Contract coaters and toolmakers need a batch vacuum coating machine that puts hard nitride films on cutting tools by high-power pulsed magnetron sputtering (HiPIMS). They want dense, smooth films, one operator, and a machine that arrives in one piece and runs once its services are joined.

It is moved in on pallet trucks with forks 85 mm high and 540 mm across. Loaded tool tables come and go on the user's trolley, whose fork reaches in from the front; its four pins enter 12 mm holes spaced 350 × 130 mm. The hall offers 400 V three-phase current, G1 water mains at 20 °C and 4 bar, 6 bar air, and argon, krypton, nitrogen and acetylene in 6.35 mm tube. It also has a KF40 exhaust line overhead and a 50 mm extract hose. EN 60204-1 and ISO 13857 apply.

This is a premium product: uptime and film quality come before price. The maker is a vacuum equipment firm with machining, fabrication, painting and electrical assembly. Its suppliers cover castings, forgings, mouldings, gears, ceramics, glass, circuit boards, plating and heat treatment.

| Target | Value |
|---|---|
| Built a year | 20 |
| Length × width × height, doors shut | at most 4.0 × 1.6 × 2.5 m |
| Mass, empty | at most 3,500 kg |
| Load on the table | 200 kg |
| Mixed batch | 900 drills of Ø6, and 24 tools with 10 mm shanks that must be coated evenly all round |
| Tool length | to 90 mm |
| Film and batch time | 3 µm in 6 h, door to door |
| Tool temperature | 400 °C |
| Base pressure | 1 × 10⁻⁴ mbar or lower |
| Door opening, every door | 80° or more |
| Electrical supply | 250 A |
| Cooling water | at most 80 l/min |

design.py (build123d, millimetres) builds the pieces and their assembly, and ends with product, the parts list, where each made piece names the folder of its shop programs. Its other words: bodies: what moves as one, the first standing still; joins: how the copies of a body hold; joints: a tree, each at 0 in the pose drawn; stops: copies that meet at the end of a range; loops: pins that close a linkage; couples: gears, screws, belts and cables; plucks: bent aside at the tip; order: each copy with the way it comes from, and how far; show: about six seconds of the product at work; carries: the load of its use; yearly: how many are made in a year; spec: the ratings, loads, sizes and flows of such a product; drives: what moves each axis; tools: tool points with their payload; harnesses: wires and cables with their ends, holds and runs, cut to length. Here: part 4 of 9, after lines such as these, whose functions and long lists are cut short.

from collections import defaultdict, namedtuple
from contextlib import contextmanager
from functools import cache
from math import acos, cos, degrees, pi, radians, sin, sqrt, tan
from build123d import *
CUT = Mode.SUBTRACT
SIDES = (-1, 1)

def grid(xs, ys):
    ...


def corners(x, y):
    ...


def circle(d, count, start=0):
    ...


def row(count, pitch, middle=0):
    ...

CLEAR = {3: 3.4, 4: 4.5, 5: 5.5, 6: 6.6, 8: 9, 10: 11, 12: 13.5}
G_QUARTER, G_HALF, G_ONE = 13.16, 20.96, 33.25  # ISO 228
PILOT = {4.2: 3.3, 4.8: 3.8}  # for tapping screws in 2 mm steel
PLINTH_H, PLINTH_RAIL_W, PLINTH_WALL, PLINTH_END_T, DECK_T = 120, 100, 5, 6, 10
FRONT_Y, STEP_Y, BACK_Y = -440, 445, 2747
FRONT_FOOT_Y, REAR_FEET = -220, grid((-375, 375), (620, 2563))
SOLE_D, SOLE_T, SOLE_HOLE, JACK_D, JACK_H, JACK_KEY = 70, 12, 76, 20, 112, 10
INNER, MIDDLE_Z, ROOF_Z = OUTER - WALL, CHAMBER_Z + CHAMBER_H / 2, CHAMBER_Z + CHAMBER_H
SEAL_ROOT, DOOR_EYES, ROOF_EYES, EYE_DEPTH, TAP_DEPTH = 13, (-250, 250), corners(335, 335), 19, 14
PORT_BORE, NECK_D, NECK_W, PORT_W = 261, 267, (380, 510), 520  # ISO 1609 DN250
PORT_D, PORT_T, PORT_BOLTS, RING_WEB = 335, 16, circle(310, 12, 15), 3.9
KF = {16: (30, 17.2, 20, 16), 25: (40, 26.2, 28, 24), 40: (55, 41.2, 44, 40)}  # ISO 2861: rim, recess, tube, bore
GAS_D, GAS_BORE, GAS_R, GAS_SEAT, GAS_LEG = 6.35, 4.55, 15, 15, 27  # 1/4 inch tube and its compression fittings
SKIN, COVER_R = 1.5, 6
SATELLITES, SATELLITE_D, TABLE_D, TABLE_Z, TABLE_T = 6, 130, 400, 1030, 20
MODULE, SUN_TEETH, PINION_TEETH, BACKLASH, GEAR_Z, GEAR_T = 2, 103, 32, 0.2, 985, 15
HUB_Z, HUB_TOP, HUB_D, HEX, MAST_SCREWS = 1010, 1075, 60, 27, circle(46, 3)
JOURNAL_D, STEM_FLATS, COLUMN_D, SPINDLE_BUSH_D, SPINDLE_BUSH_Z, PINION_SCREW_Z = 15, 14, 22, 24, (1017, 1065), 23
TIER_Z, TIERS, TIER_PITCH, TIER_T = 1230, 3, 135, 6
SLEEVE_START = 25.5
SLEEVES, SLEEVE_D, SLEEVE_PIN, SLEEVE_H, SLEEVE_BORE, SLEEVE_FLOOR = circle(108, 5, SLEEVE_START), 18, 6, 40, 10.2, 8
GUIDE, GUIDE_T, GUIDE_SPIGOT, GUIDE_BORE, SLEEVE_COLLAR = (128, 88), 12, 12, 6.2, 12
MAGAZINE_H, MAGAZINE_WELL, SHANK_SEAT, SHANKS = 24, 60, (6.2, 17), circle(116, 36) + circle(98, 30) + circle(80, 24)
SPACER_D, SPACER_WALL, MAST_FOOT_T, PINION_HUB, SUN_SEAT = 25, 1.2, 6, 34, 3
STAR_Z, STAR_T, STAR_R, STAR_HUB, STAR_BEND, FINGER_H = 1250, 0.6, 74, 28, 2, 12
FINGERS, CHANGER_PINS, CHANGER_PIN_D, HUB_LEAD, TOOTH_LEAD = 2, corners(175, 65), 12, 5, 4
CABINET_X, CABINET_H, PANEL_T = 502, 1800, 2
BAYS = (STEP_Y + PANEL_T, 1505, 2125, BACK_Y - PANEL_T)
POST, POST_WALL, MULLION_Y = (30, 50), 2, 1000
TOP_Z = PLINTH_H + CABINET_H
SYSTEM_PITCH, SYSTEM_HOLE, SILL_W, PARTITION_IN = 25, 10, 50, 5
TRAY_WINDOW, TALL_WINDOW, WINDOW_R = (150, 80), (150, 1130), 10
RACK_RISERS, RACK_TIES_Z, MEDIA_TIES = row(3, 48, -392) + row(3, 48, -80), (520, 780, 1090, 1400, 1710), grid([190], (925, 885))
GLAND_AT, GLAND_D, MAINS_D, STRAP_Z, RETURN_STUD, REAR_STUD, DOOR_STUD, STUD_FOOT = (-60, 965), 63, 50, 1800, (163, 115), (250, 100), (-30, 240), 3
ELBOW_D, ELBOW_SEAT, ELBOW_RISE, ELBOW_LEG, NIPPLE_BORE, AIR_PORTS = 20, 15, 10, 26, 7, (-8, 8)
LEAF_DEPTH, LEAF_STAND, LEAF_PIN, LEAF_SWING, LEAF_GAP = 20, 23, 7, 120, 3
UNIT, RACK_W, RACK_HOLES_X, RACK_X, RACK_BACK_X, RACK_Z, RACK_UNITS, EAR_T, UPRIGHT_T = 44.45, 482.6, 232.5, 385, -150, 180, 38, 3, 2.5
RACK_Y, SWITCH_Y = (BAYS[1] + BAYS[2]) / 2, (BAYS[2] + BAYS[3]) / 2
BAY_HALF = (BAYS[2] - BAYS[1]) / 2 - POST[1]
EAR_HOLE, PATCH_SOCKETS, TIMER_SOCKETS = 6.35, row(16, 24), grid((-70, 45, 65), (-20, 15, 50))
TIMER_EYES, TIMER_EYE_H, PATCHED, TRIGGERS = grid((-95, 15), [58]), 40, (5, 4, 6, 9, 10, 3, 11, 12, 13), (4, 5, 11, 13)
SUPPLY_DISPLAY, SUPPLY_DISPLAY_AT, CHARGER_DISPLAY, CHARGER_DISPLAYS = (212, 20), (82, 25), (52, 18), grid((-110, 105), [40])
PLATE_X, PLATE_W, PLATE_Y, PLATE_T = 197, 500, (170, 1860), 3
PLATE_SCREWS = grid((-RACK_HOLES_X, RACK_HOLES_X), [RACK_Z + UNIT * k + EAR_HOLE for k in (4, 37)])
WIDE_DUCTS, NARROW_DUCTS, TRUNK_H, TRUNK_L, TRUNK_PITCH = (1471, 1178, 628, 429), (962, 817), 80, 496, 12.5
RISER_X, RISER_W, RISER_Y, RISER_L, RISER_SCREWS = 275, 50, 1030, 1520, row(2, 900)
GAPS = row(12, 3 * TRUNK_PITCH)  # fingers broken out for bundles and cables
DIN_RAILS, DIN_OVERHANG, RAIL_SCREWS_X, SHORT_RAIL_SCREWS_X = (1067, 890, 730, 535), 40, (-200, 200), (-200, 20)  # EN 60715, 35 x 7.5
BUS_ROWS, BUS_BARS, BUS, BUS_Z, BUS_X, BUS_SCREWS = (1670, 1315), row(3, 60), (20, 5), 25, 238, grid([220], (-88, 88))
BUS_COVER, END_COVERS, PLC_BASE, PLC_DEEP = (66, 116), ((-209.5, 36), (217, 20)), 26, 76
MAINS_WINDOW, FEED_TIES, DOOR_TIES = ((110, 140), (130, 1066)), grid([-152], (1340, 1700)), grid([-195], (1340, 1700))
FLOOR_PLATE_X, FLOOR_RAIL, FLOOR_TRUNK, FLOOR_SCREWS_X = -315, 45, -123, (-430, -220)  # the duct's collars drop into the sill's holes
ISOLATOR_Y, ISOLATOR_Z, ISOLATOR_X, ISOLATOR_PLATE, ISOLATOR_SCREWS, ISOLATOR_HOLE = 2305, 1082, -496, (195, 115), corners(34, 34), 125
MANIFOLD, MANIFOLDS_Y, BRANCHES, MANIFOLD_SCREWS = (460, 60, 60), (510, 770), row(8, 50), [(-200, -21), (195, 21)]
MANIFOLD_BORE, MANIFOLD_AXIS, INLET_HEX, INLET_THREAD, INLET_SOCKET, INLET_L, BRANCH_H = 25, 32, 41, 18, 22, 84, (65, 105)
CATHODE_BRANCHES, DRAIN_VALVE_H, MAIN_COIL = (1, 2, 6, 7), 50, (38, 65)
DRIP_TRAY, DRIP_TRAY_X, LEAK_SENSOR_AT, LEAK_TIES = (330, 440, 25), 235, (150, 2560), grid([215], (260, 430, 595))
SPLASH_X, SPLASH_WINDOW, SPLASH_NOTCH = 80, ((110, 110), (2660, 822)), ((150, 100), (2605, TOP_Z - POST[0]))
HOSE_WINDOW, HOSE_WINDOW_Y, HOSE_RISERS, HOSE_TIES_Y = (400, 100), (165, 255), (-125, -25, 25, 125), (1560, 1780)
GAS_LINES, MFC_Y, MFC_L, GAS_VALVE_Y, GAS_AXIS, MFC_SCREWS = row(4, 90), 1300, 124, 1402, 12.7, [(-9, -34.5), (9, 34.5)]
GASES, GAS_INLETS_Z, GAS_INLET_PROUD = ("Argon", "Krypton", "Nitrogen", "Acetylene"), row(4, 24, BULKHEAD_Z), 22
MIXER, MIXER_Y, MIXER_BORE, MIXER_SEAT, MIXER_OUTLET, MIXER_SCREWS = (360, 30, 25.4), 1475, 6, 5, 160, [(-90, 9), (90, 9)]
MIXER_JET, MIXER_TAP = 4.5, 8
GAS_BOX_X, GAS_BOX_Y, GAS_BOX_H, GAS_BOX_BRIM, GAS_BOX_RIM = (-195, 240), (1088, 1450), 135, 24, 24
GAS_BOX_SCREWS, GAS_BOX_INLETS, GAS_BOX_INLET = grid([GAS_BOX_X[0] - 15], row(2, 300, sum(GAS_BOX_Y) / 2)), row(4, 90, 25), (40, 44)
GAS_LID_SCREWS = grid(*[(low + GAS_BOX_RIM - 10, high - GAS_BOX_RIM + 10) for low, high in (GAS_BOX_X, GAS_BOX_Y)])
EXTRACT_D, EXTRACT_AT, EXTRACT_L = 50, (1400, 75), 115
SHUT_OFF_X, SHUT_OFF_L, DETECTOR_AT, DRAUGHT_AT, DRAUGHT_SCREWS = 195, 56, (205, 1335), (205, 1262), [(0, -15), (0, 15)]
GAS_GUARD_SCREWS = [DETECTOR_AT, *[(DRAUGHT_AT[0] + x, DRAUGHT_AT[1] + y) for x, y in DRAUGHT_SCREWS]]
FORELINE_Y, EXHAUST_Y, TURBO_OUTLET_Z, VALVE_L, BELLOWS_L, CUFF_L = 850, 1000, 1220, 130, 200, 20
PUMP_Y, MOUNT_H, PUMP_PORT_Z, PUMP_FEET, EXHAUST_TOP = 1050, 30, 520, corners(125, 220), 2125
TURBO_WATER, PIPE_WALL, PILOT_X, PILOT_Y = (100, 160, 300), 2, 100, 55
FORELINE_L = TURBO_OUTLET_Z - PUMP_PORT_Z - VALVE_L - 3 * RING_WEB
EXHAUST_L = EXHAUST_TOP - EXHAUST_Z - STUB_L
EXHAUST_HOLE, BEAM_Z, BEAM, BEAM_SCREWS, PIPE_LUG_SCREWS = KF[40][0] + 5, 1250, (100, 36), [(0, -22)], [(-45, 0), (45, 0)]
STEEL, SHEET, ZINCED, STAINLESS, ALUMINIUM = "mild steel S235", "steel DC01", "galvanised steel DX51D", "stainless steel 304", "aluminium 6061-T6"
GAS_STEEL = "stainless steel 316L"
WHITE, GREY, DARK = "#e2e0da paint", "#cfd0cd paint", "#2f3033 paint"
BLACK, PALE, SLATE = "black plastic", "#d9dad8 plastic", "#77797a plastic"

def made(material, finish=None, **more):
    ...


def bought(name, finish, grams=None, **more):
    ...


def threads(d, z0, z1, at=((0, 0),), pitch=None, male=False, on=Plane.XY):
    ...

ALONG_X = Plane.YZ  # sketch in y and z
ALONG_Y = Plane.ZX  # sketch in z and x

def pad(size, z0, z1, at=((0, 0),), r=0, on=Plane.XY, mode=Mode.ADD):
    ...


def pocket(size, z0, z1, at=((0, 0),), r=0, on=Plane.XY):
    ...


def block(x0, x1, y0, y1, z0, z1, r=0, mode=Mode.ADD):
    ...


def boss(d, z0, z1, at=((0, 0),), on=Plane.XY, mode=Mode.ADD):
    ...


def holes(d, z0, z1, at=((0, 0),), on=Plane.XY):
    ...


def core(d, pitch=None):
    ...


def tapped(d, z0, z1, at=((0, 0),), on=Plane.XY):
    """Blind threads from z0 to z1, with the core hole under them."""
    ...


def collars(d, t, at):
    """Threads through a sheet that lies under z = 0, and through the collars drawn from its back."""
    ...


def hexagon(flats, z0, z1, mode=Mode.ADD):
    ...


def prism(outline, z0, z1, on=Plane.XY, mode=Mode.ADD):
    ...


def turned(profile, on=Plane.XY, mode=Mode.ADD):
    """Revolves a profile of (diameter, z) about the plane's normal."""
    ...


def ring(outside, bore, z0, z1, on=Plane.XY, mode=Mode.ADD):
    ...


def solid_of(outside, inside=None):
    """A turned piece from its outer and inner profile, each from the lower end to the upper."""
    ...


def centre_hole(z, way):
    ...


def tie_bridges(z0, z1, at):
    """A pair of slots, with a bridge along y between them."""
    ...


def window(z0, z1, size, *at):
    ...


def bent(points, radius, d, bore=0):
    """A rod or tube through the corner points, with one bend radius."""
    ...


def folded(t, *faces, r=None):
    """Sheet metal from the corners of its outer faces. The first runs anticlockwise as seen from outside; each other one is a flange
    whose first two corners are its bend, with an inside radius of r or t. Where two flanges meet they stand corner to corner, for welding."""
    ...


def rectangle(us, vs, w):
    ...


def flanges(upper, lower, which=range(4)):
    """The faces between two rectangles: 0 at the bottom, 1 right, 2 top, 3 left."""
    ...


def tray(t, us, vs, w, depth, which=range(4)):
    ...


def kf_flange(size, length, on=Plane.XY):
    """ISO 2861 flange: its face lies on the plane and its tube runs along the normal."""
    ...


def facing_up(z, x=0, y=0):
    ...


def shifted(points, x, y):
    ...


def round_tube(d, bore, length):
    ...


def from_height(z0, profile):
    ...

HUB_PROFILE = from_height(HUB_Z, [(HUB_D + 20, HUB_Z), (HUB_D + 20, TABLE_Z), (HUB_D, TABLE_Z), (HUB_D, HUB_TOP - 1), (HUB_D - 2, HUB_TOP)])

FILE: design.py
@made(STAINLESS)
def make_table_hub():
    top = HUB_TOP - HUB_Z
    with BuildPart() as p:
        solid_of(HUB_PROFILE)
        hexagon(HEX, 0, top, CUT)
        turned([(0, 0), (HEX + 2 * HUB_LEAD, 0), (HEX - 2, HUB_LEAD + 1), (0, HUB_LEAD + 1)], mode=CUT)
        tapped(5, top, top - TAP_DEPTH, MAST_SCREWS)
    return p.part


BUSH_PROFILE = from_height(TABLE_Z + TABLE_T, [(SPINDLE_BUSH_D - 1, SPINDLE_BUSH_Z[0]), (SPINDLE_BUSH_D - 0.04, SPINDLE_BUSH_Z[0] + 2),
                                               (SPINDLE_BUSH_D - 0.04, TABLE_Z + TABLE_T), (32, TABLE_Z + TABLE_T), (32, SPINDLE_BUSH_Z[1])])
BUSH_BORE = JOURNAL_D + 0.1


@made("graphite")
def make_spindle_bush():
    """Carbon bearing, caught between the spindle's shoulder and the pinion. It runs dry without galling; of its play of 0.18, half is left at 500 C."""
    with BuildPart() as p:
        solid_of(BUSH_PROFILE)
        holes(BUSH_BORE, BUSH_PROFILE[0][1], BUSH_PROFILE[-1][1])
    return p.part


STEM_RELIEF, STEM_END = (9.4, 4), 17
SPINDLE_STACK = TIER_Z - GEAR_Z, TIER_Z - GEAR_Z + (TIERS - 1) * TIER_PITCH + TIER_T - 0.5
MAST_STACK = STAR_Z - HUB_TOP, STAR_Z - HUB_TOP + (TIERS - 1) * TIER_PITCH + STAR_T - 0.1
JOURNAL = [(JOURNAL_D - 2, 0), (JOURNAL_D - 0.08, 1), (JOURNAL_D - 0.08, SPINDLE_BUSH_Z[1] - GEAR_Z)]
SCREW_FLAT = (JOURNAL_D / 2 - 1, 10)


def stem(foot, column, top):
    """A bright bar with two flats that key and carry a stack, and an M12 end for the nut."""
    neck, relief = STEM_RELIEF
    solid_of([*foot, (COLUMN_D, top), (neck, top), (neck, top + relief), (12, top + relief), (12, top + STEM_END - 1.2), (9.6, top + STEM_END)])
    pocket((COLUMN_D, COLUMN_D), column, top, grid(row(2, COLUMN_D + STEM_FLATS), [0]))


def stem_hole(t):
    with BuildSketch() as keyed:
        Circle(COLUMN_D / 2 + 0.15)
        Rectangle(STEM_FLATS + 0.3, 2 * COLUMN_D, mode=Mode.INTERSECT)
    extrude(keyed.sketch, t, mode=CUT)


@made(STAINLESS)
def make_spindle():
    with BuildPart() as p:
        stem([*JOURNAL, (COLUMN_D, JOURNAL[-1][1])], *SPINDLE_STACK)
        centre_hole(0, 1)
        block(SCREW_FLAT[0], JOURNAL_D, -6, 6, *row(2, SCREW_FLAT[1], PINION_SCREW_Z), mode=CUT)
    return p.part


STEM_SLOT = (STEM_FLATS + 0.3, COLUMN_D + 0.3)


@made(STAINLESS)
def make_drill_magazine():
    """Holds 90 drills of 6 mm upright; they turn with the satellite only."""
    with BuildPart() as p:
        boss(SATELLITE_D, 0, MAGAZINE_H)
        holes(MAGAZINE_WELL, TIER_T, MAGAZINE_H)
        pocket(STEM_SLOT, 0, TIER_T)
        holes(SHANK_SEAT[0], MAGAZINE_H - SHANK_SEAT[1], MAGAZINE_H, SHANKS)
        with Locations(*[(x, y, MAGAZINE_H - SHANK_SEAT[1]) for x, y in SHANKS]):
            Cone(0, SHANK_SEAT[0] / 2, 0.3 * SHANK_SEAT[0], align=(Align.CENTER, Align.CENTER, Align.MAX), mode=CUT)
    return p.part


@made(STAINLESS)
def make_tool_plate():
    with BuildPart() as p:
        boss(SATELLITE_D, 0, TIER_T)
        stem_hole(TIER_T)
        holes(GUIDE_SPIGOT + 1, 0, TIER_T, SLEEVES)  # the steel outgrows the graphite by 0.4 here
        holes(26, 0, TIER_T, circle(72, len(SLEEVES), SLEEVE_START + 180))
    return p.part


@made(STAINLESS)
def make_tier_spacer():
    return round_tube(SPACER_D, SPACER_D - 2 * SPACER_WALL, TIER_PITCH - TIER_T)


@made(STAINLESS)
def make_mast_spacer():
    return round_tube(SPACER_D, SPACER_D - 2 * SPACER_WALL, TIER_PITCH - STAR_T)


@made("graphite")
def make_sleeve_guide():
    """The dry bearings of one tier's sleeves; its spigots drop into the tool plate. A loaded sleeve turns in it with 4 to 8 N mm."""
    with BuildPart() as p:
        ring(*GUIDE, 0, GUIDE_T)
        boss(GUIDE_SPIGOT, -TIER_T, 0, SLEEVES)
        holes(GUIDE_BORE, -TIER_T, GUIDE_T, SLEEVES)
    return p.part


SLEEVE_PROFILE = [(SLEEVE_PIN - 2, -GUIDE_T - TIER_T - 1), (SLEEVE_PIN, -GUIDE_T - TIER_T), (SLEEVE_PIN, 0), (SLEEVE_COLLAR, 0), (SLEEVE_COLLAR, 1), (SLEEVE_D, 1), (SLEEVE_D, SLEEVE_H)]


@made(STAINLESS)
def make_tool_sleeve():
    with BuildPart() as p:  # takes a shank of 10; knurled where the finger catches it
        solid_of(SLEEVE_PROFILE)
        holes(SLEEVE_BORE, SLEEVE_FLOOR, SLEEVE_H)
    return p.part


@made(STAINLESS)
def make_finger_mast():
    with BuildPart() as p:
        stem([(COLUMN_D, 0)], *MAST_STACK)
    return p.part


@made(STAINLESS)
def make_mast_foot():
    with BuildPart() as p:
        ring(HUB_D + 4, COLUMN_D + 0.2, 0, MAST_FOOT_T)
        holes(CLEAR[5], 0, MAST_FOOT_T, MAST_SCREWS)
    return p.part


@made("nickel alloy 625", "stainless steel", flexible=True)
def make_finger_star():
    """Two upright leaves, folded up from a hexagon. Each reaches into the way of one satellite's sleeves, and turns them on as they bend it aside.
    At 500 C it gives 2.2 N, or 20 N mm on the knurl, at 245 MPa, which this alloy keeps."""
    leaf, root = STAR_HUB + STAR_BEND, (-6, 13)
    lean, reach = degrees(acos(leaf / STAR_R)), sqrt(STAR_R ** 2 - leaf ** 2)
    with BuildPart() as finger:
        block(STAR_HUB - 2, STAR_HUB, *root, 0, STAR_T)
        revolve(finger.faces().sort_by(Axis.X)[-1], Axis((STAR_HUB, 0, STAR_T + STAR_BEND), (0, -1, 0)), 90)
        low = STAR_T + STAR_BEND
        prism([(root[0], low), (root[1], low), (root[1], low + 1), (reach, low + 1), (reach, FINGER_H), (root[0], FINGER_H)], leaf, leaf + STAR_T, ALONG_X)
    with BuildPart() as p:
        with BuildSketch():
            RegularPolygon(STAR_HUB - 1, SATELLITES, major_radius=False, rotation=180 / SATELLITES - lean)
        extrude(amount=STAR_T)
        with PolarLocations(0, FINGERS, -lean):
            add(finger.part)
        stem_hole(STAR_T)
    return p.part

# ---------------------------------------------------------------- Pumps, valves and gauges
@bought("turbomolecular pump 1900 l/s, DN250 ISO-F, water cooled, with drive 230 V 750 W", "aluminium", 62000, threads=threads(10, 0, 18, PORT_BOLTS))
def make_turbo_pump():
    outlet = Plane((0, TURBO_OUTLET_Z - MIDDLE_Z, FORELINE_Y - PORT_W - RING_WEB), (1, 0, 0), (0, 1, 0))
    with BuildPart() as p:
        turned([(PORT_BORE, 0), (PORT_D, 0), (PORT_D, 18), (285, 18), (285, 220), (320, 225), (320, 255), (280, 260), (280, 380), (220, 390), (220, 440),
                (0, 440), (0, 30), (90, 30), (110, 60), (PORT_BORE, 60)])
        kf_flange(40, 70, outlet)
        holes(KF[40][3], 3, 110, on=outlet)
        holes(30, 60, outlet.origin.Z, [(0, -100)])
        boss(ELBOW_D, 0, TURBO_WATER[1], grid([TURBO_WATER[2]], row(2, TURBO_WATER[0])), ALONG_Y)
        holes(10, 0, 18, PORT_BOLTS)
    return p.part


@bought("centring ring ISO250 with splinter screen, FKM O-ring and outer ring", "aluminium", 290)
def make_pump_ring():
    with BuildPart() as p:
        ring(PORT_BORE - 0.3, PORT_BORE - 6, -2, RING_WEB + 2)
        ring(PORT_BORE + 22, PORT_BORE - 6, 0, RING_WEB)
        for size in ((PORT_BORE, 2), (2, PORT_BORE)):
            pad(size, 1, 2)
        for d in row(15, 16, 128):
            ring(d + 1, d - 1, 1, 2)
    return p.part


@bought("two-stage rotary vane pump 65 m3/h, 400 V 2.2 kW, KF40", "#8c2b26 paint", 86000)
def make_backing_pump():
    top = PUMP_PORT_Z - PLINTH_H - MOUNT_H
    with BuildPart() as p:
        pad((290, 500), 0, 8, r=15)
        pad((290, 200), -330, 30, [(153, 0)], r=30, on=ALONG_Y)
        pad((6, 212), -310, -20, grid(row(9, 22, 153), [0]), on=ALONG_Y)
        boss(150, 30, 90, [(140, 0)], ALONG_Y)
        boss(195, 90, 370, [(140, 0)], ALONG_Y)
        block(-50, 50, 130, 240, 8, 285, r=8)
        for y in (FORELINE_Y, EXHAUST_Y):
            kf_flange(40, top - 290, facing_up(top, 0, y - PUMP_Y))
        holes(CLEAR[8], 0, 8, PUMP_FEET)
    return p.part


@bought("rubber mount 40 x 30, M8 stud and M8 socket", "black rubber", 75, threads=threads(8, 0, -10, male=True) + threads(8, MOUNT_H, MOUNT_H - 10))
def make_pump_mount():
    with BuildPart() as p:
        turned([(0, -10), (8, -10), (8, 0), (40, 0), (40, MOUNT_H), (8, MOUNT_H), (8, MOUNT_H - 10), (0, MOUNT_H - 10)])
    return p.part


@bought("inline valve KF40, pneumatic, spring closed, pilot 24 V", "aluminium", 1300)
def make_foreline_valve():
    with BuildPart() as p:
        pad((66, 66), 28, VALVE_L - 28, r=8)
        boss(62, 33, 150, [(0, VALVE_L / 2)], ALONG_X)
        boss(14, 150, 160, [(0, VALVE_L / 2)], ALONG_X)
        pad((22, 30), 25, PILOT_Y, [(VALVE_L / 2, PILOT_X)], on=ALONG_Y)
        holes(KF[40][3], 0, VALVE_L)
        kf_flange(40, 28)
        kf_flange(40, 28, facing_up(VALVE_L))
    return p.part


def corrugations(z0, z1, count):
    waves = [(54 if k % 2 else 42, z0 + (z1 - z0) * k / (2 * count)) for k in range(2 * count + 1)]
    turned(waves + [(d - 0.6, z) for d, z in waves[::-1]])


@bought("metal bellows 200 long, wall 0.2, KF40 and weld end 44 x 2", "stainless steel", 190, material=STAINLESS, flexible=True)
def make_exhaust_bellows():
    with BuildPart() as p:
        corrugations(CUFF_L, BELLOWS_L - CUFF_L, 16)
        kf_flange(40, CUFF_L)
        ring(*KF[40][2:], BELLOWS_L - CUFF_L, BELLOWS_L)
    return p.part


@bought("corrugated metal hose KF40 x 560, wall 0.2", "stainless steel", 420, material=STAINLESS, flexible=True)
def make_foreline_hose():
    with BuildPart() as p:
        corrugations(CUFF_L, FORELINE_L - CUFF_L, 52)
        kf_flange(40, CUFF_L)
        kf_flange(40, CUFF_L, facing_up(FORELINE_L))
    return p.part


@made(STAINLESS)
def make_exhaust_pipe():
    return round_tube(KF[40][2], KF[40][2] - 2 * PIPE_WALL, EXHAUST_L)


@made(ZINCED, "zinc steel")
def make_exhaust_beam():
    """Carries the exhaust pipe between the mullions, so that only a bellows bears on the pump."""
    half = CABINET_X - POST[0]
    with BuildPart() as p:
        tray(PANEL_T, (-half, half), row(2, BEAM[0]), 0, BEAM[1])
        holes(EXHAUST_HOLE, -PANEL_T, 0)
        holes(PILOT[4.8], -PANEL_T, 0, PIPE_LUG_SCREWS)
        holes(CLEAR[5], -half, half, BEAM_SCREWS, ALONG_X)
    return p.part


@made(STAINLESS)
def make_exhaust_lug():
    with BuildPart() as p:
        pad((110, 70), 0, PLATE_T, r=10)
        holes(KF[40][2] + 0.2, 0, PLATE_T)
        holes(CLEAR[5], 0, PLATE_T, PIPE_LUG_SCREWS)
    return p.part


@bought("split grommet for a pipe of 44 in a hole of 60", "black rubber", 15, material="rubber EPDM")
def make_exhaust_grommet():
    with BuildPart() as p:
        ring(EXHAUST_HOLE + 8, KF[40][2], -SKIN - 2, 2)
        ring(EXHAUST_HOLE + 8, EXHAUST_HOLE, -SKIN, 0, mode=CUT)
    return p.part


def kf_head(size, d, neck, top):
    kf_flange(size, neck)
    turned([(0, neck), (d, neck), (d, top - 4), (d - 8, top), (0, top)])


@bought("solenoid vent valve KF25 with filter, spring closed, 24 V 8 W", "#26262a paint", 900)
def make_vent_valve():
    with BuildPart() as p:
        kf_head(25, 48, 28, 130)
        pad((56, 56), 110, 212, r=10)
        boss(30, 0, 70, [(0, 55)], ALONG_X.rotated((0, 0, 180)))
    return p.part


@bought("cold cathode gauge KF40, 1e-9 to 1e-2 mbar, 24 V", "#9c2a26 paint", 750)
def make_cold_cathode_gauge():
    with BuildPart() as p:
        kf_head(40, 66, 24, 105)
    return p.part


@bought("Pirani gauge KF16, 5e-4 to 1000 mbar, 24 V", "#9c2a26 paint", 130)
def make_pirani_gauge():
    with BuildPart() as p:
        kf_head(16, 42, 24, 90)
    return p.part


@bought("capacitance gauge KF16, 0.1 mbar, 24 V", "stainless steel", 420)
def make_process_gauge():
    with BuildPart() as p:
        kf_head(16, 62, 30, 115)
    return p.part


@bought("twin sheathed thermocouple type K, 3 x 400, on KF16", "stainless steel", 120)
def make_thermocouple():
    with BuildPart() as p:
        kf_head(16, 26, 20, 55)
        boss(3, -400, 20)
    return p.part


@cache
def make_kf_ring(size):
    rim, recess, tube, bore = KF[size]
    with BuildPart() as p:
        ring(recess - 0.2, bore - 1, -2, RING_WEB + 2)
        ring(recess + 11, bore - 1, 0, RING_WEB)
    return p.part


@cache
def make_kf_clamp(size):
    """One of the two like halves of a clamp ring, with its captive screw; its flanks bear on the flanges' cones."""
    rim, recess, tube, bore = KF[size]
    flank = lambda d: RING_WEB / 2 + 3 + (rim - d) / 2 * tan(radians(15))
    with BuildPart() as p:
        boss(rim + 12, -8, 8)
        pad((rim + 32, 16), -6, 6)
        turned([(0, -8), (tube + 3, -8), (tube + 3, -flank(tube + 3)), (rim + 4, -flank(rim + 4)), (rim + 4, flank(rim + 4)), (tube + 3, flank(tube + 3)), (tube + 3, 8), (0, 8)], mode=CUT)
        block(-rim - 20, rim + 20, -rim, 0.5, -8, 8, mode=CUT)
        boss(4, -7.5, 8, [(0, rim / 2 + 11)], ALONG_Y)
        boss(7, 8, 12, [(0, rim / 2 + 11)], ALONG_Y)
        holes(4, 0, 8, [(0, -rim / 2 - 11)], ALONG_Y)
    return p.part


# ---------------------------------------------------------------- Rack. z = 0 is the uprights' face.
def ears(units):
    return corners(RACK_HOLES_X, units * UNIT / 2 - EAR_HOLE)[::3 if units == 1 else 1]


def rack_front(units, depth=0, handles=False):
    high = units * UNIT - 0.8
    pad((RACK_W, high), 0, EAR_T, r=1.5)
    holes(CLEAR[6], 0, EAR_T, ears(units))
    if depth:
        pad((440, units * UNIT - 6), -depth, 0)
    if handles:
        pad((8, high - 30), EAR_T, 40, grid((-221, 221), [0]), r=3)
        pocket((10, high - 46), EAR_T, 32, grid((-221, 221), [0]))


@made("aluminium 5052-H32", "#a9aaac paint")
def make_blank_panel():
    with BuildPart() as p:
        rack_front(1)
    return p.part


@bought("patch panel 19 inch 1U with 16 BNC couplers 50 ohm", "#bdb8a8 paint", 420)
def make_patch_panel():
    sockets = grid(PATCH_SOCKETS, [0])
    with BuildPart() as p:
        rack_front(1)
        boss(14, EAR_T, 6, sockets)
        boss(9.6, -13, 19, sockets)
        holes(5, -13, 19, sockets)
    return p.part


@bought("DC sputter supply 19 inch 3U, 400 V in, 1000 V 10 kW out", "#c2c2c4 paint", 32000)
def make_dc_supply():
    with BuildPart() as p:
        rack_front(3, 540, handles=True)
        pocket((226, 62), 2, EAR_T, [(82, 20)])
        pocket(SUPPLY_DISPLAY, 0, EAR_T, [SUPPLY_DISPLAY_AT])
        pocket((46, 30), 2, EAR_T, grid([-58], (2, 37)))
        pocket((46, 17), 2, EAR_T, [(120, -26)])
        boss(7, EAR_T, EAR_T + 1.5, grid((-203, -92, 56, 203), (-58, 58)))
    return p.part


@bought("twin capacitor charger 19 inch 3U, 400 V in, 2 x 1000 V 3 kW out", "#c2c2c4 paint", 24000)
def make_twin_charger():
    with BuildPart() as p:
        rack_front(3, 500, handles=True)
        pocket(CHARGER_DISPLAY, 0, EAR_T, CHARGER_DISPLAYS)
        for x, _ in CHARGER_DISPLAYS:
            pocket((30, 2.5), 0, EAR_T, grid([x + 86], row(7, 5, 34)))
            boss(12, EAR_T, 14, [(x + 52, 44)])
            boss(6, EAR_T, 5, [(x - 88, 50), (x - 88, -5), (x - 88, -52), (x + 58, 20), (x + 96, -52), (x + 96, 58)])
        pocket((1, 3 * UNIT), 2, EAR_T)  # the seam between its two plug-in units
    return p.part


def display_glass(size):
    with BuildPart() as p:
        pad(size, 0, 2)
    return p.part


@bought("tinted front glass 212 x 20", "#101114 plastic", 20, material="glass")
def make_long_glass():
    return display_glass(SUPPLY_DISPLAY)


@bought("tinted front glass 52 x 18", "#101114 plastic", 5, material="glass")
def make_short_glass():
    return display_glass(CHARGER_DISPLAY)


@bought("pulsed bias supply 19 inch 3U, 400 V in, 800 V 10 kW out, 350 kHz, with arc switch", "#303136 paint", 30000)
def make_bias_supply():
    with BuildPart() as p:
        rack_front(3, 560)
        pad((420, 54), EAR_T, 9)
        for y, high in ((46, 22), (-46, 30)):  # air inlets with their grilles
            pocket((132, high), -4, EAR_T, grid(row(3, 143), [y]))
            pad((132, 2), -4, 0, grid(row(3, 143), row(3, high / 4, y)))
    return p.part


@bought("uninterruptible supply 19 inch 2U, 230 V 1000 VA", BLACK, 28000)
def make_battery_unit():
    with BuildPart() as p:
        rack_front(2, 460)
        pad((432, 86), EAR_T, 24, r=8)
        pocket((235, 4), 20, 24, grid([-65], row(7, 9)))
        pocket((112, 44), 22, 24, [(118, 8)], r=3)
        boss(10, 22, 25, [(80, -2), (100, 6)])
    return p.part


@bought("pulse timing and measuring unit 19 inch 3U, 230 V 100 W", "#a9a9a6 paint", 7000)
def make_pulse_timer():
    with BuildPart() as p:
        rack_front(3, 320)
        pad((426, 124), EAR_T, 5)
        boss(6, 5, 6.5, corners(205, 55))
        boss(9.6, 5, 19, TIMER_SOCKETS)
        pad((20, 4), 5, TIMER_EYE_H, TIMER_EYES)
        pocket((14, 4), 5, TIMER_EYE_H - 3, TIMER_EYES)
    return p.part


# ---------------------------------------------------------------- Switchgear. z = 0 is the plate's face.
def mounting_plate(right=PLATE_W / 2, r=4):
    block(-PLATE_W / 2, right, *PLATE_Y, -PLATE_T, 0, r)
    holes(CLEAR[6], -PLATE_T, 0, PLATE_SCREWS)


@made(ZINCED, "zinc steel")
def make_switchgear_plate():
    with BuildPart() as p:
        mounting_plate(RISER_X + RISER_W / 2, r=0)
        window(-PLATE_T, 0, *MAINS_WINDOW)
        tie_bridges(-PLATE_T, 0, FEED_TIES + DOOR_TIES)
        collars(5, PLATE_T, grid(RAIL_SCREWS_X, WIDE_DUCTS + NARROW_DUCTS + DIN_RAILS[1:]) + grid(SHORT_RAIL_SCREWS_X, DIN_RAILS[:1]))
        collars(5, PLATE_T, [(RISER_X, RISER_Y + y) for y in RISER_SCREWS])
        collars(5, PLATE_T, [(s * x, y + v) for s, y in grid(SIDES, BUS_ROWS) for x, v in BUS_SCREWS])
    return p.part


FLOOR_RAILS_X = row(2, 2 * BAY_HALF + POST[1])
FLOOR_SCREWS = grid(FLOOR_RAILS_X, [x - FLOOR_PLATE_X for x in FLOOR_SCREWS_X])[::3]


@made(ZINCED, "zinc steel")
def make_floor_plate():
    with BuildPart() as p:
        block(-BAY_HALF - 40, BAY_HALF + 40, -155, -PLATE_X - FLOOR_PLATE_X - 3, -PLATE_T, 0)
        holes(CLEAR[5], -PLATE_T, 0, FLOOR_SCREWS)
        holes(JACK_D, -PLATE_T, 0, [(SWITCH_Y - REAR_FEET[1][1], REAR_FEET[1][0] - FLOOR_PLATE_X)])  # for the levelling key
        collars(5, PLATE_T, grid(RAIL_SCREWS_X, (FLOOR_RAIL, FLOOR_TRUNK)))
    return p.part


def trunking(wide, length=TRUNK_L, gaps=GAPS, gap=(TRUNK_PITCH, 18, TRUNK_H - 10), fixings=RAIL_SCREWS_X):
    with BuildPart() as p:
        pad((length, wide), 0, TRUNK_H)
        pocket((length, wide - 4), 3, TRUNK_H)
        pocket((length, 1), TRUNK_H - 6, TRUNK_H - 3, grid([0], row(2, wide)))
        pocket((5, wide), 18, TRUNK_H - 10, grid(row(int(length / TRUNK_PITCH), TRUNK_PITCH), [0]))
        pocket((gap[0], wide), *gap[1:], grid(gaps, [0]))
        holes(CLEAR[5], 0, 3, grid(fixings, [0]))
    return p.part


def trunking_lid(wide, length=TRUNK_L):
    with BuildPart() as p:
        pad((length, wide + 3), -5.5, 1.5)
        pocket((length, wide), -3, 0)
        pocket((length, wide - 1), -5.5, -3)
    return p.part


@bought("slotted wiring duct 50 x 80", SLATE, 700, material="PVC")
def make_upright_duct():
    """Its walls are broken out where the level ducts meet it."""
    return trunking(RISER_W, RISER_L, [y - RISER_Y for y in WIDE_DUCTS + NARROW_DUCTS], (93, 6, TRUNK_H), RISER_SCREWS)


@bought("wiring duct lid 50", SLATE, 105, material="PVC")
def make_upright_duct_lid():
    return trunking_lid(RISER_W, RISER_L / 2 - 1)


@bought("slotted wiring duct 60 x 80", SLATE, 280, material="PVC")
def make_wide_duct():
    with BuildPart() as p:
        add(trunking(60))
        pocket((3 * TRUNK_PITCH, 60), 18, TRUNK_H - 10, [(sum(GAPS[:2]) / 2, 0)])  # the way of the busbars' link
    return p.part


@bought("slotted wiring duct 40 x 80", SLATE, 240, material="PVC")
def make_narrow_duct():
    return trunking(40)


@bought("wiring duct lid 60", SLATE, 80, material="PVC")
def make_wide_duct_lid():
    return trunking_lid(60)


@bought("wiring duct lid 40", SLATE, 55, material="PVC")
def make_narrow_duct_lid():
    return trunking_lid(40)


def top_hat(fixings):
    length, middle = fixings[1] - fixings[0] + 2 * DIN_OVERHANG, [(sum(fixings) / 2, 0)]
    with BuildPart() as p:
        pad((length, 27), 0, 6.5, middle)
        pad((length, 35), 6.5, 7.5, middle)
        pocket((length, 25), 1, 7.5, middle)
        holes(CLEAR[5], 0, 1, grid(fixings, [0]))
    return p.part


@bought("top-hat rail EN 60715, 35 x 7.5", "zinc steel", 160, material=ZINCED)
def make_din_rail():
    return top_hat(RAIL_SCREWS_X)


@bought("top-hat rail EN 60715, 35 x 7.5 x 300", "zinc steel", 100, material=ZINCED)
def make_short_din_rail():
    return top_hat(SHORT_RAIL_SCREWS_X)


@made("copper")
def make_busbar():
    with BuildPart() as p:
        pad((2 * BUS_X - 8, BUS[0]), 0, BUS[1])
    return p.part


@bought("busbar end support, three poles at 60", SLATE, 130)
def make_busbar_support():
    with BuildPart() as p:
        block(-26, 10, -98, 98, 0, 9)
        pad((20, 160), 9, 48)
        pocket((12, BUS[0]), BUS_Z, BUS_Z + BUS[1], grid([-10], BUS_BARS))
        holes(CLEAR[5], 0, 9, shifted(BUS_SCREWS, -BUS_X, 0))
    return p.part


def bus_adapter(wide, top):
    """A body with hooks that snap over the three busbars."""
    pad((wide - 0.5, 200), BUS_Z - 3, top)
    pocket((wide, BUS[0]), BUS_Z, BUS_Z + BUS[1], grid([0], BUS_BARS))
    pocket((wide, BUS[0] - 1), BUS_Z - 3, BUS_Z, grid([0], BUS_BARS))


def starter(wide, breaker, contactor, top):
    with BuildPart() as p:
        bus_adapter(wide, 55)
        for low, high in (breaker, contactor):
            block(0.5 - wide / 2, wide / 2 - 0.5, low, high, 55, top - 25)
            block(2 - wide / 2, wide / 2 - 2, low + 22, high - 16, top - 25, top)
            holes(7, top - 33, top - 25, grid(row(3, wide / 3.4), (low + 10, high - 8)))
        boss(28, top, top + 4, [(4, breaker[1] - 45)])
        pad((8, 32), top + 4, top + 16, [(4, breaker[1] - 45)], r=3)
        holes(5, top - 5, top, grid(row(4, wide / 5), (contactor[0] + 29, contactor[1] - 23)))
    return p.part


@bought("breaker and contactor 400 V 40 A on a busbar adapter, 55 wide", PALE, 2300)
def make_large_starter():
    return starter(55, (-8, 128), (-110, -24), 180)


@bought("breaker and contactor 400 V 16 A on a busbar adapter, 45 wide", PALE, 1000)
def make_small_starter():
    return starter(45, (-4, 86), (-90, -14), 135)


@bought("busbar feed terminal 400 V 250 A with cover", "#a3a49f plastic", 700)
def make_large_feed_block():
    with BuildPart() as p:
        bus_adapter(78, 125)
        pocket((18, 60), 122, 125, [(8, 10)])
    return p.part


@bought("busbar feed terminal 400 V 125 A with cover", "#a3a49f plastic", 400)
def make_small_feed_block():
    with BuildPart() as p:
        bus_adapter(50, 105)
        boss(34, 105, 106)
    return p.part


@bought("three-pole D02 fuse base 400 V 63 A for busbars", "#a3a49f plastic", 300)
def make_fuse_base():
    with BuildPart() as p:
        bus_adapter(27, 100)
        pad((17, 40), 100, 118, grid([0], row(3, 62, 6)), r=3)
    return p.part


def rail_device(wide, high, deep, poles, nose=45, toggles=False, proud=18):
    """A stepped body whose foot snaps over a top-hat rail, with a row of terminals above and below."""
    with BuildPart() as p:
        pad((wide - 0.4, high), 4, deep - proud)
        pad((wide - 0.4, nose), deep - proud, deep)
        pocket((wide, 35), 6.5, 7.5)
        pocket((wide, 34), 4, 6.5)
        pocket((min(7, 0.6 * wide / poles), 7), deep - proud - 8, deep - proud, grid(row(poles, wide / poles), row(2, (high + nose) / 2)))
        if toggles:
            pad((wide / poles - 5, 9), deep, deep + 9, grid(row(poles, wide / poles), [-4]))
        elif poles > 4:
            pocket((0.8, nose), deep - 2, deep, grid(row(poles - 1, wide / poles), [0]))
    return p.part


@bought("miniature circuit breaker 230 V C6 with signal contact", PALE, 150)
def make_circuit_breaker():
    return rail_device(25, 82, 76, 1, toggles=True)


@bought("phase monitor and time relays 400 V", PALE, 300)
def make_phase_monitor():
    return rail_device(58, 80, 78, 3)


@bought("PLC with 26 input and output terminals, 24 V 30 W", PALE, 1700)
def make_io_station():
    return rail_device(336, 90, PLC_DEEP, 28, nose=30, proud=PLC_DEEP - PLC_BASE)


@bought("block of 19 coupling relays 24 V", "#a9adb3 plastic", 650)
def make_coupling_relays():
    return rail_device(118, 88, 82, 19, nose=30)


@bought("plug-in relays 24 V 8 A, block of four", "#2f72c4 plastic", 280)
def make_relay_block():
    return rail_device(60, 78, 84, 4, nose=32)


@bought("relays with forcibly guided contacts 24 V 6 A, block of four", "#26272b plastic", 280)
def make_interlock_relays():
    return rail_device(60, 78, 84, 4, nose=32)


@bought("cabinet thermostat 230 V 10 A, closes on rising heat", PALE, 60)
def make_thermostat():
    with BuildPart() as p:
        add(rail_device(33, 60, 44, 2, nose=36, proud=4))
        boss(22, 44, 48)
        pad((3, 20), 48, 52)
    return p.part


@bought("safety temperature limiter 24 V for type K, two contacts, trips at 550 C, reset by hand", PALE, 200)
def make_temperature_limiter():
    return rail_device(45, 84, 76, 4)


@bought("block of five earth terminals", "#9aa35a plastic", 90)
def make_earth_terminals():
    return rail_device(35, 64, 58, 5, nose=20)


@bought("modular safety relay 24 V for emergency stop, guards and jog button, three zones", "#e3b416 plastic", 450)
def make_safety_relay():
    return rail_device(66, 96, 118, 6, nose=62)


@bought("block of 18 distribution terminals 24 V", "#33508f plastic", 320)
def make_supply_terminals():
    return rail_device(108, 76, 62, 18, nose=24)


@bought("strip of 44 terminals to 16 mm2, with neutral and earth terminals", "#9aa39a plastic", 750)
def make_terminal_strip():
    return rail_device(360, 72, 60, 44, nose=20)


@bought("contactor 400 V 25 A, coil 24 V", PALE, 420)
def make_contactor():
    return rail_device(45, 84, 104, 4)


def vented_device():
    with BuildPart() as p:
        add(rail_device(100, 130, 105, 4, nose=80))
        pocket((2.5, 22), 102, 105, grid(row(17, 5), (-22, 4)))
    return p.part


@bought("thyristor heater controller 400 V 25 A", PALE, 1600)
def make_heater_controller():
    return vented_device()


@bought("power supply 400 V to 24 V 20 A", PALE, 1600)
def make_control_supply():
    return vented_device()


@made(SHEET, WHITE)
def make_isolator_bracket():
    reach = ISOLATOR_Y - BAYS[2] - POST[1]
    with BuildPart() as p:
        tray(PLATE_T, (reach - ISOLATOR_PLATE[0], reach), row(2, ISOLATOR_PLATE[1]), 0, 22, (0, 1, 2))
        holes(14, -PLATE_T, 0)
        holes(CLEAR[5], -PLATE_T, 0, ISOLATOR_SCREWS)
    return p.part


ISOLATOR = "main switch and circuit breaker 400 V 250 A, trip set to 190 A, three poles, N and PE terminals, with a lockable red handle"


@bought(ISOLATOR, "#3a3b3e plastic", 2100, threads=threads(5, 0, -10, ISOLATOR_SCREWS))
def make_isolator_body():
    with BuildPart() as p:
        pad((90, 90), -30, 0, r=4)
        pad((105, 160), -125, -30, r=4)
        holes(12.1, -30, 0)
        holes(5, -10, 0, ISOLATOR_SCREWS)
    return p.part


@bought("yellow front plate for the main switch", "#d9a514 plastic", 60)
def make_isolator_plate():
    with BuildPart() as p:
        pad((92, 92), 0, 5, r=6)
        boss(80, 5, 16)
        holes(12.4, 0, 16)
        holes(CLEAR[5], 0, 5, ISOLATOR_SCREWS)
    return p.part


@bought(ISOLATOR, "#a3262a plastic", 90)
def make_isolator_handle():
    with BuildPart() as p:
        boss(12, -30 - PLATE_T, 16.2)
        boss(60, 16.2, 26)
        block(-11, 11, -56, 30, 26, 52, r=6)
    return p.part


@bought("cable gland M63x1.5 for cable of 44 to 55", "nickel", 430, threads=threads(GLAND_D, 0, -10, pitch=1.5, male=True))
def make_mains_gland():
    with BuildPart() as p:
        solid_of([(GLAND_D, -10), (GLAND_D, 18), (GLAND_D - 8, 22)])
        hexagon(GLAND_D + 7, 0, 5)
        hexagon(GLAND_D + 7, 8, 17)
        holes(MAINS_D, -10, 22)
    return p.part


@bought("lock nut M63x1.5", "nickel", 55, threads=threads(GLAND_D, 0, -5, pitch=1.5))
def make_gland_nut():
    with BuildPart() as p:
        hexagon(GLAND_D + 7, -5, 0)
        holes(GLAND_D, -5, 0)
    return p.part


@bought("weld-on earth stud M6 with contact flange and nut", "stainless steel", 10, material=STAINLESS)
def make_earth_stud():
    with BuildPart() as p:
        solid_of([(14, 0), (14, STUD_FOOT), (6, STUD_FOOT), (6, 13), (5, 13.5)])
        hexagon(10, STUD_FOOT + 2, STUD_FOOT + 7)
    return p.part


@bought("weld-on earth stud M10 with contact flange and nut", "stainless steel", 35, material=STAINLESS)
def make_main_earth_stud():
    with BuildPart() as p:
        solid_of([(22, 0), (22, STUD_FOOT), (10, STUD_FOOT), (10, 19), (8, 20)])
        hexagon(16, STUD_FOOT + 4, STUD_FOOT + 12)
    return p.part


@bought("clip-on cover for busbar 20 x 5", "#b9b5a4 plastic", 12, material="PVC")
def make_busbar_cover():
    with BuildPart() as p:
        pad((BUS_COVER[1], BUS[0] + 3), -1.5, BUS[1] + 1.5)
        pocket((BUS_COVER[1], BUS[0]), 0, BUS[1])
        pocket((BUS_COVER[1], BUS[0] - 1), -1.5, 0)
    return p.part


def end_cover(wide):
    with BuildPart() as p:
        bus_adapter(wide, BUS_Z + BUS[1] + 6)
    return p.part


@bought("three-pole finger cover for busbars, 36 wide", "#55575a plastic", 60, material="PVC")
def make_wide_end_cover():
    return end_cover(END_COVERS[0][1])


@bought("three-pole finger cover for busbars, 20 wide", "#55575a plastic", 35, material="PVC")
def make_narrow_end_cover():
    return end_cover(END_COVERS[1][1])


# ---------------------------------------------------------------- Water and gas
@made(ZINCED, "zinc steel")
def make_media_plate():
    with BuildPart() as p:
        mounting_plate()
        holes(CLEAR[6], -PLATE_T, 0, [at for y in MANIFOLDS_Y for at in shifted(MANIFOLD_SCREWS, 0, y)])
        holes(CLEAR[4], -PLATE_T, 0, [at for x in GAS_LINES for at in shifted(MFC_SCREWS, x, MFC_Y)] + shifted(MIXER_SCREWS, 0, MIXER_Y))
        holes(CLEAR[4], -PLATE_T, 0, GAS_GUARD_SCREWS + [DRAUGHT_AT])
        holes(5, -PLATE_T, 0, GAS_BOX_SCREWS)
        pocket(HOSE_WINDOW, -PLATE_T, 0, [(0, y + rise) for y, rise in zip(MANIFOLDS_Y, HOSE_WINDOW_Y)], r=20)
        tie_bridges(-PLATE_T, 0, grid(HOSE_RISERS, HOSE_TIES_Y) + MEDIA_TIES + LEAK_TIES)
    return p.part


@made(STAINLESS, threads=threads(G_ONE, MANIFOLD[0] / 2, MANIFOLD[0] / 2 - INLET_SOCKET, [(0, MANIFOLD_AXIS)], on=ALONG_X))
def make_water_manifold():
    (length, wide, high), axis = MANIFOLD, [(0, MANIFOLD_AXIS)]
    with BuildPart() as p:
        pad(MANIFOLD, 0, high)
        holes(MANIFOLD_BORE, BRANCHES[0] - MANIFOLD_BORE / 2, length / 2, axis, ALONG_X)
        tapped(G_ONE, length / 2, length / 2 - INLET_SOCKET, axis, ALONG_X)
        holes(core(G_HALF), 0, wide / 2, grid([MANIFOLD_AXIS], BRANCHES), ALONG_Y)
        holes(G_HALF, wide / 2 - TAP_DEPTH, wide / 2, grid([MANIFOLD_AXIS], BRANCHES), ALONG_Y)
        tapped(6, 0, TAP_DEPTH, MANIFOLD_SCREWS)
    return p.part


@made(STAINLESS)
def make_drip_tray():
    """Holds 3.4 litres under the manifolds and lifts out; its corners are welded tight. Drawn upside down."""
    with BuildPart() as p:
        tray(SKIN, row(2, DRIP_TRAY[0]), row(2, DRIP_TRAY[1]), 0, DRIP_TRAY[2])
    return p.part


@made(SHEET, GREY)
def make_splash_wall():
    """Parts the water and gas from the switchgear, and drips into the tray. Drawn in y and z."""
    with BuildPart() as p:
        tray(PANEL_T, (BAYS[2] + PARTITION_IN, BAYS[3] - 0.5), (PLINTH_H + POST[0], TOP_Z - POST[0]), PANEL_T, LEAF_DEPTH, (0, 2))
        window(0, PANEL_T, *SPLASH_WINDOW)
        window(-LEAF_DEPTH, PANEL_T, *SPLASH_NOTCH)
    return p.part


@bought("water leak sensor 24 V, to lie in a tray", BLACK, 90)
def make_leak_sensor():
    with BuildPart() as p:
        solid_of([(50, 0), (50, 14), (44, 18)])
    return p.part


@made(SHEET, GREY)
def make_gas_box():
    """Holds every gas joint that is under pressure. Air enters below, beside the cables, and the house exhaust draws 30 m3/h from the top."""
    (left, right), (low, high) = GAS_BOX_X, GAS_BOX_Y
    face, foot, root = (rectangle(GAS_BOX_X, GAS_BOX_Y, z) for z in (GAS_BOX_H, 0, PANEL_T))
    with BuildPart() as p:
        folded(PANEL_T, face, *flanges(face, foot, (0, 1, 2)), *flanges(face, root, (3,)), *flanges(root, rectangle((left - GAS_BOX_BRIM, right), GAS_BOX_Y, PANEL_T), (3,)))
        block(left + GAS_BOX_RIM, right - GAS_BOX_RIM, low + GAS_BOX_RIM, high - GAS_BOX_RIM, GAS_BOX_H - PANEL_T, GAS_BOX_H, r=WINDOW_R, mode=CUT)
        holes(PILOT[4.8], GAS_BOX_H - PANEL_T, GAS_BOX_H, GAS_LID_SCREWS)
        holes(CLEAR[5], 0, PANEL_T, GAS_BOX_SCREWS)
        holes(EXTRACT_D - 2 * PIPE_WALL, right - PANEL_T, right, [EXTRACT_AT], ALONG_X)
        pocket((GAS_D + 1.5, 2 * GAS_AXIS + GAS_D + 1.5), right - PANEL_T, right, grid(GAS_INLETS_Z, [0]), r=3, on=ALONG_X)
        pocket((2 * GAS_AXIS + GAS_D + 1.5, GAS_D + 1.5), high - PANEL_T, high, grid([0], GAS_LINES), r=3, on=ALONG_Y)
        pocket((2 * GAS_BOX_INLET[1], GAS_BOX_INLET[0]), low, low + PANEL_T, grid([0], GAS_BOX_INLETS), r=WINDOW_R, on=ALONG_Y)
    return p.part


@made(SHEET, GREY)
def make_gas_box_lid():
    with BuildPart() as p:
        block(GAS_BOX_X[0] + 4, GAS_BOX_X[1] - 4, GAS_BOX_Y[0] + 4, GAS_BOX_Y[1] - 4, 0, PANEL_T, r=5)
        holes(CLEAR[5], 0, PANEL_T, GAS_LID_SCREWS)
    return p.part


@made(STEEL, GREY)
def make_extract_spigot():
    """Takes an exhaust hose of 50 outside the rear wall."""
    return round_tube(EXTRACT_D, EXTRACT_D - 2 * PIPE_WALL, EXTRACT_L)


@bought("flameproof acetylene detector 24 V, opens at 20% of the lower explosive limit", "aluminium", 180, threads=threads(4, 0, 7))
def make_gas_detector():
    with BuildPart() as p:
        solid_of([(42, 0), (42, 24), (24, 24), (24, 48)])
        holes(4, 0, 7)
    return p.part


@bought("differential pressure switch 24 V, closes at 10 Pa of draught", SLATE, 80, threads=threads(4, 0, 7, DRAUGHT_SCREWS))
def make_draught_switch():
    with BuildPart() as p:
        pad((40, 44), 0, 24, r=4)
        boss(38, 24, 34)
        holes(4, 0, 7, DRAUGHT_SCREWS)
    return p.part


@bought("solenoid shut-off valve for acetylene with 1/4 inch weld ends, spring closed, 24 V 4 W", "stainless steel", 260, material=GAS_STEEL)
def make_shutoff_valve():
    axis, ends = [(0, GAS_AXIS)], row(2, SHUT_OFF_L)
    with BuildPart() as p:
        pad((36, 30), 0, 26)
        boss(32, 26, 85)
        boss(GAS_D, *ends, axis, ALONG_X)
        holes(GAS_BORE, *ends, axis, ALONG_X)
    return p.part


INLET_THREADS = threads(G_ONE, 0, -INLET_THREAD, male=True) + threads(G_ONE, INLET_L, INLET_L - INLET_SOCKET)


def inlet_body():
    """From the manifold to the rear wall, with G1 at both ends."""
    hexagon(INLET_HEX, 0, INLET_L)
    solid_of([(G_ONE - 3.2, -INLET_THREAD), (G_ONE, 1.6 - INLET_THREAD), (G_ONE, 0)])
    holes(MANIFOLD_BORE - 1, -INLET_THREAD, INLET_L)
    tapped(G_ONE, INLET_L, INLET_L - INLET_SOCKET)


@bought("solenoid water valve G1 with union and strainer, spring closed, 10 bar, 24 V 8 W", "brass", 1100, threads=INLET_THREADS)
def make_main_water_valve():
    """Shuts the supply when the leak sensor is wet."""
    along, high = MAIN_COIL
    with BuildPart() as p:
        inlet_body()
        pad((44, 44), INLET_HEX / 2 - 2, high - 25, [(along, 0)], 8, ALONG_Y)
        boss(36, high - 25, high + 20, [(along, 0)], ALONG_Y)
    return p.part


@bought("spring check valve G1, 10 bar", "brass", 450, threads=INLET_THREADS)
def make_return_check_valve():
    """Keeps the house's return from feeding a leak."""
    with BuildPart() as p:
        inlet_body()
    return p.part


BRANCH_THREAD = threads(G_HALF, 0, -11, male=True)


def branch_fitting(top):
    boss(G_HALF, -11, 0)
    hexagon(27, 0, top - 15)
    boss(ELBOW_D, top - 15, top)
    holes(NIPPLE_BORE, -11, top)


@bought("ball valve G1/2 with a union for hose 12 x 9", "nickel", 160, threads=BRANCH_THREAD)
def make_water_valve():
    with BuildPart() as p:
        branch_fitting(BRANCH_H[0])
        pad((30, 10), 13, 24, [(28, 0)], r=3, on=ALONG_Y)
    return p.part


def side_port():
    """The third way of a ball valve looks toward the door, and its lever stands at the side."""
    boss(14, 10, 42, [(22, 0)], ALONG_Y)
    holes(NIPPLE_BORE, 14, 42, [(22, 0)], ALONG_Y)
    pad((10, 30), 10, 24, [(0, 28)], r=3, on=ALONG_X)


@bought("three-way ball valve G1/2, L bore, with a union for hose 12 x 9 and an air plug DN7.2", "nickel", 230, threads=BRANCH_THREAD)
def make_purge_valve():
    """Turned over, it shuts a cathode's supply and lets air from a hand line blow the branch empty."""
    with BuildPart() as p:
        branch_fitting(BRANCH_H[0])
        side_port()
    return p.part


@bought("three-way ball valve G1/2 male and female, L bore, with a drain nozzle", "nickel", 210, threads=BRANCH_THREAD + threads(G_HALF, DRAIN_VALVE_H, DRAIN_VALVE_H - TAP_DEPTH))
def make_drain_valve():
    """Turned over, it parts a cathode from the common return and lets its water out."""
    with BuildPart() as p:
        boss(G_HALF, -11, 0)
        hexagon(27, 0, DRAIN_VALVE_H)
        side_port()
        holes(NIPPLE_BORE, -11, DRAIN_VALVE_H)
        holes(G_HALF, DRAIN_VALVE_H - TAP_DEPTH, DRAIN_VALVE_H)
    return p.part


@bought("flow switch G1/2, 2 to 20 l/min, 24 V, with a union for hose 12 x 9", "brass", 320, threads=BRANCH_THREAD)
def make_flow_switch():
    with BuildPart() as p:
        branch_fitting(BRANCH_H[1])
        pad((50, 18), 13, 28, [(48, 0)], r=3, on=ALONG_Y)
    return p.part

@bought("mass-flow controller 500 sccm, 24 V, 124 over its 1/4 inch ends", "stainless steel", 900, threads=threads(4, 0, 7, MFC_SCREWS))
def make_flow_controller():
    axis = [(GAS_AXIS, 0)]
    with BuildPart() as p:
        pad((30, 82), 0, 25)
        pad((28, 78), 25, 125, r=3)
        boss(14, -MFC_L / 2, MFC_L / 2, axis, ALONG_Y)
        holes(GAS_BORE, -MFC_L / 2, MFC_L / 2, axis, ALONG_Y)
        for s in SIDES:
            holes(GAS_D, s * MFC_L / 2, s * (MFC_L / 2 - GAS_SEAT), axis, ALONG_Y)
        holes(4, 0, 7, MFC_SCREWS)
    return p.part


@bought("solenoid gas valve with 1/4 inch tube ends, spring closed, 24 V 4 W", "stainless steel", 280, material=GAS_STEEL)
def make_gas_valve():
    axis, ends = [(GAS_AXIS, 0)], (MFC_Y + MFC_L / 2 - GAS_SEAT - GAS_VALVE_Y, MIXER_Y - MIXER[1] / 2 + MIXER_SEAT - GAS_VALVE_Y)
    with BuildPart() as p:
        pad((30, 36), 0, 26)
        boss(32, 26, 85)
        boss(GAS_D, *ends, axis, ALONG_Y)
        holes(GAS_BORE, *ends, axis, ALONG_Y)
    return p.part


@made(GAS_STEEL)
def make_gas_mixer():
    (length, wide, high), inlets = MIXER, grid([GAS_AXIS], GAS_LINES)
    with BuildPart() as p:
        pad(MIXER, 0, high)
        holes(MIXER_BORE, GAS_LINES[0] - MIXER_BORE, length / 2, [(0, GAS_AXIS)], ALONG_X)
        holes(GAS_D, -wide / 2, MIXER_SEAT - wide / 2, inlets, ALONG_Y)
        holes(MIXER_JET, -wide / 2, 0, inlets, ALONG_Y)
        holes(GAS_D, high - MIXER_SEAT, high, [(MIXER_OUTLET, 0)])
        holes(MIXER_JET, GAS_AXIS, high, [(MIXER_OUTLET, 0)])
        tapped(4, 0, MIXER_TAP, MIXER_SCREWS)
    return p.part


@made(GAS_STEEL)
def make_mixer_plug():
    with BuildPart() as p:
        boss(MIXER_BORE, -10, 0)
    return p.part


def gas_tube(way):
    with BuildPart() as p:
        bent(way, GAS_R, GAS_D, GAS_BORE)
    return p.part


GAS_WAYS = {gas: [(x, MFC_Y - MFC_L / 2 + GAS_SEAT, 0), (x, z, 0), (BACK_Y + GAS_INLET_PROUD - SWITCH_Y, z, 0)] for gas, x, z in zip(GASES, GAS_LINES, GAS_INLETS_Z)}
GAS_WAYS["Acetylene"][-1] = (SHUT_OFF_X - SHUT_OFF_L / 2, GAS_INLETS_Z[-1], 0)
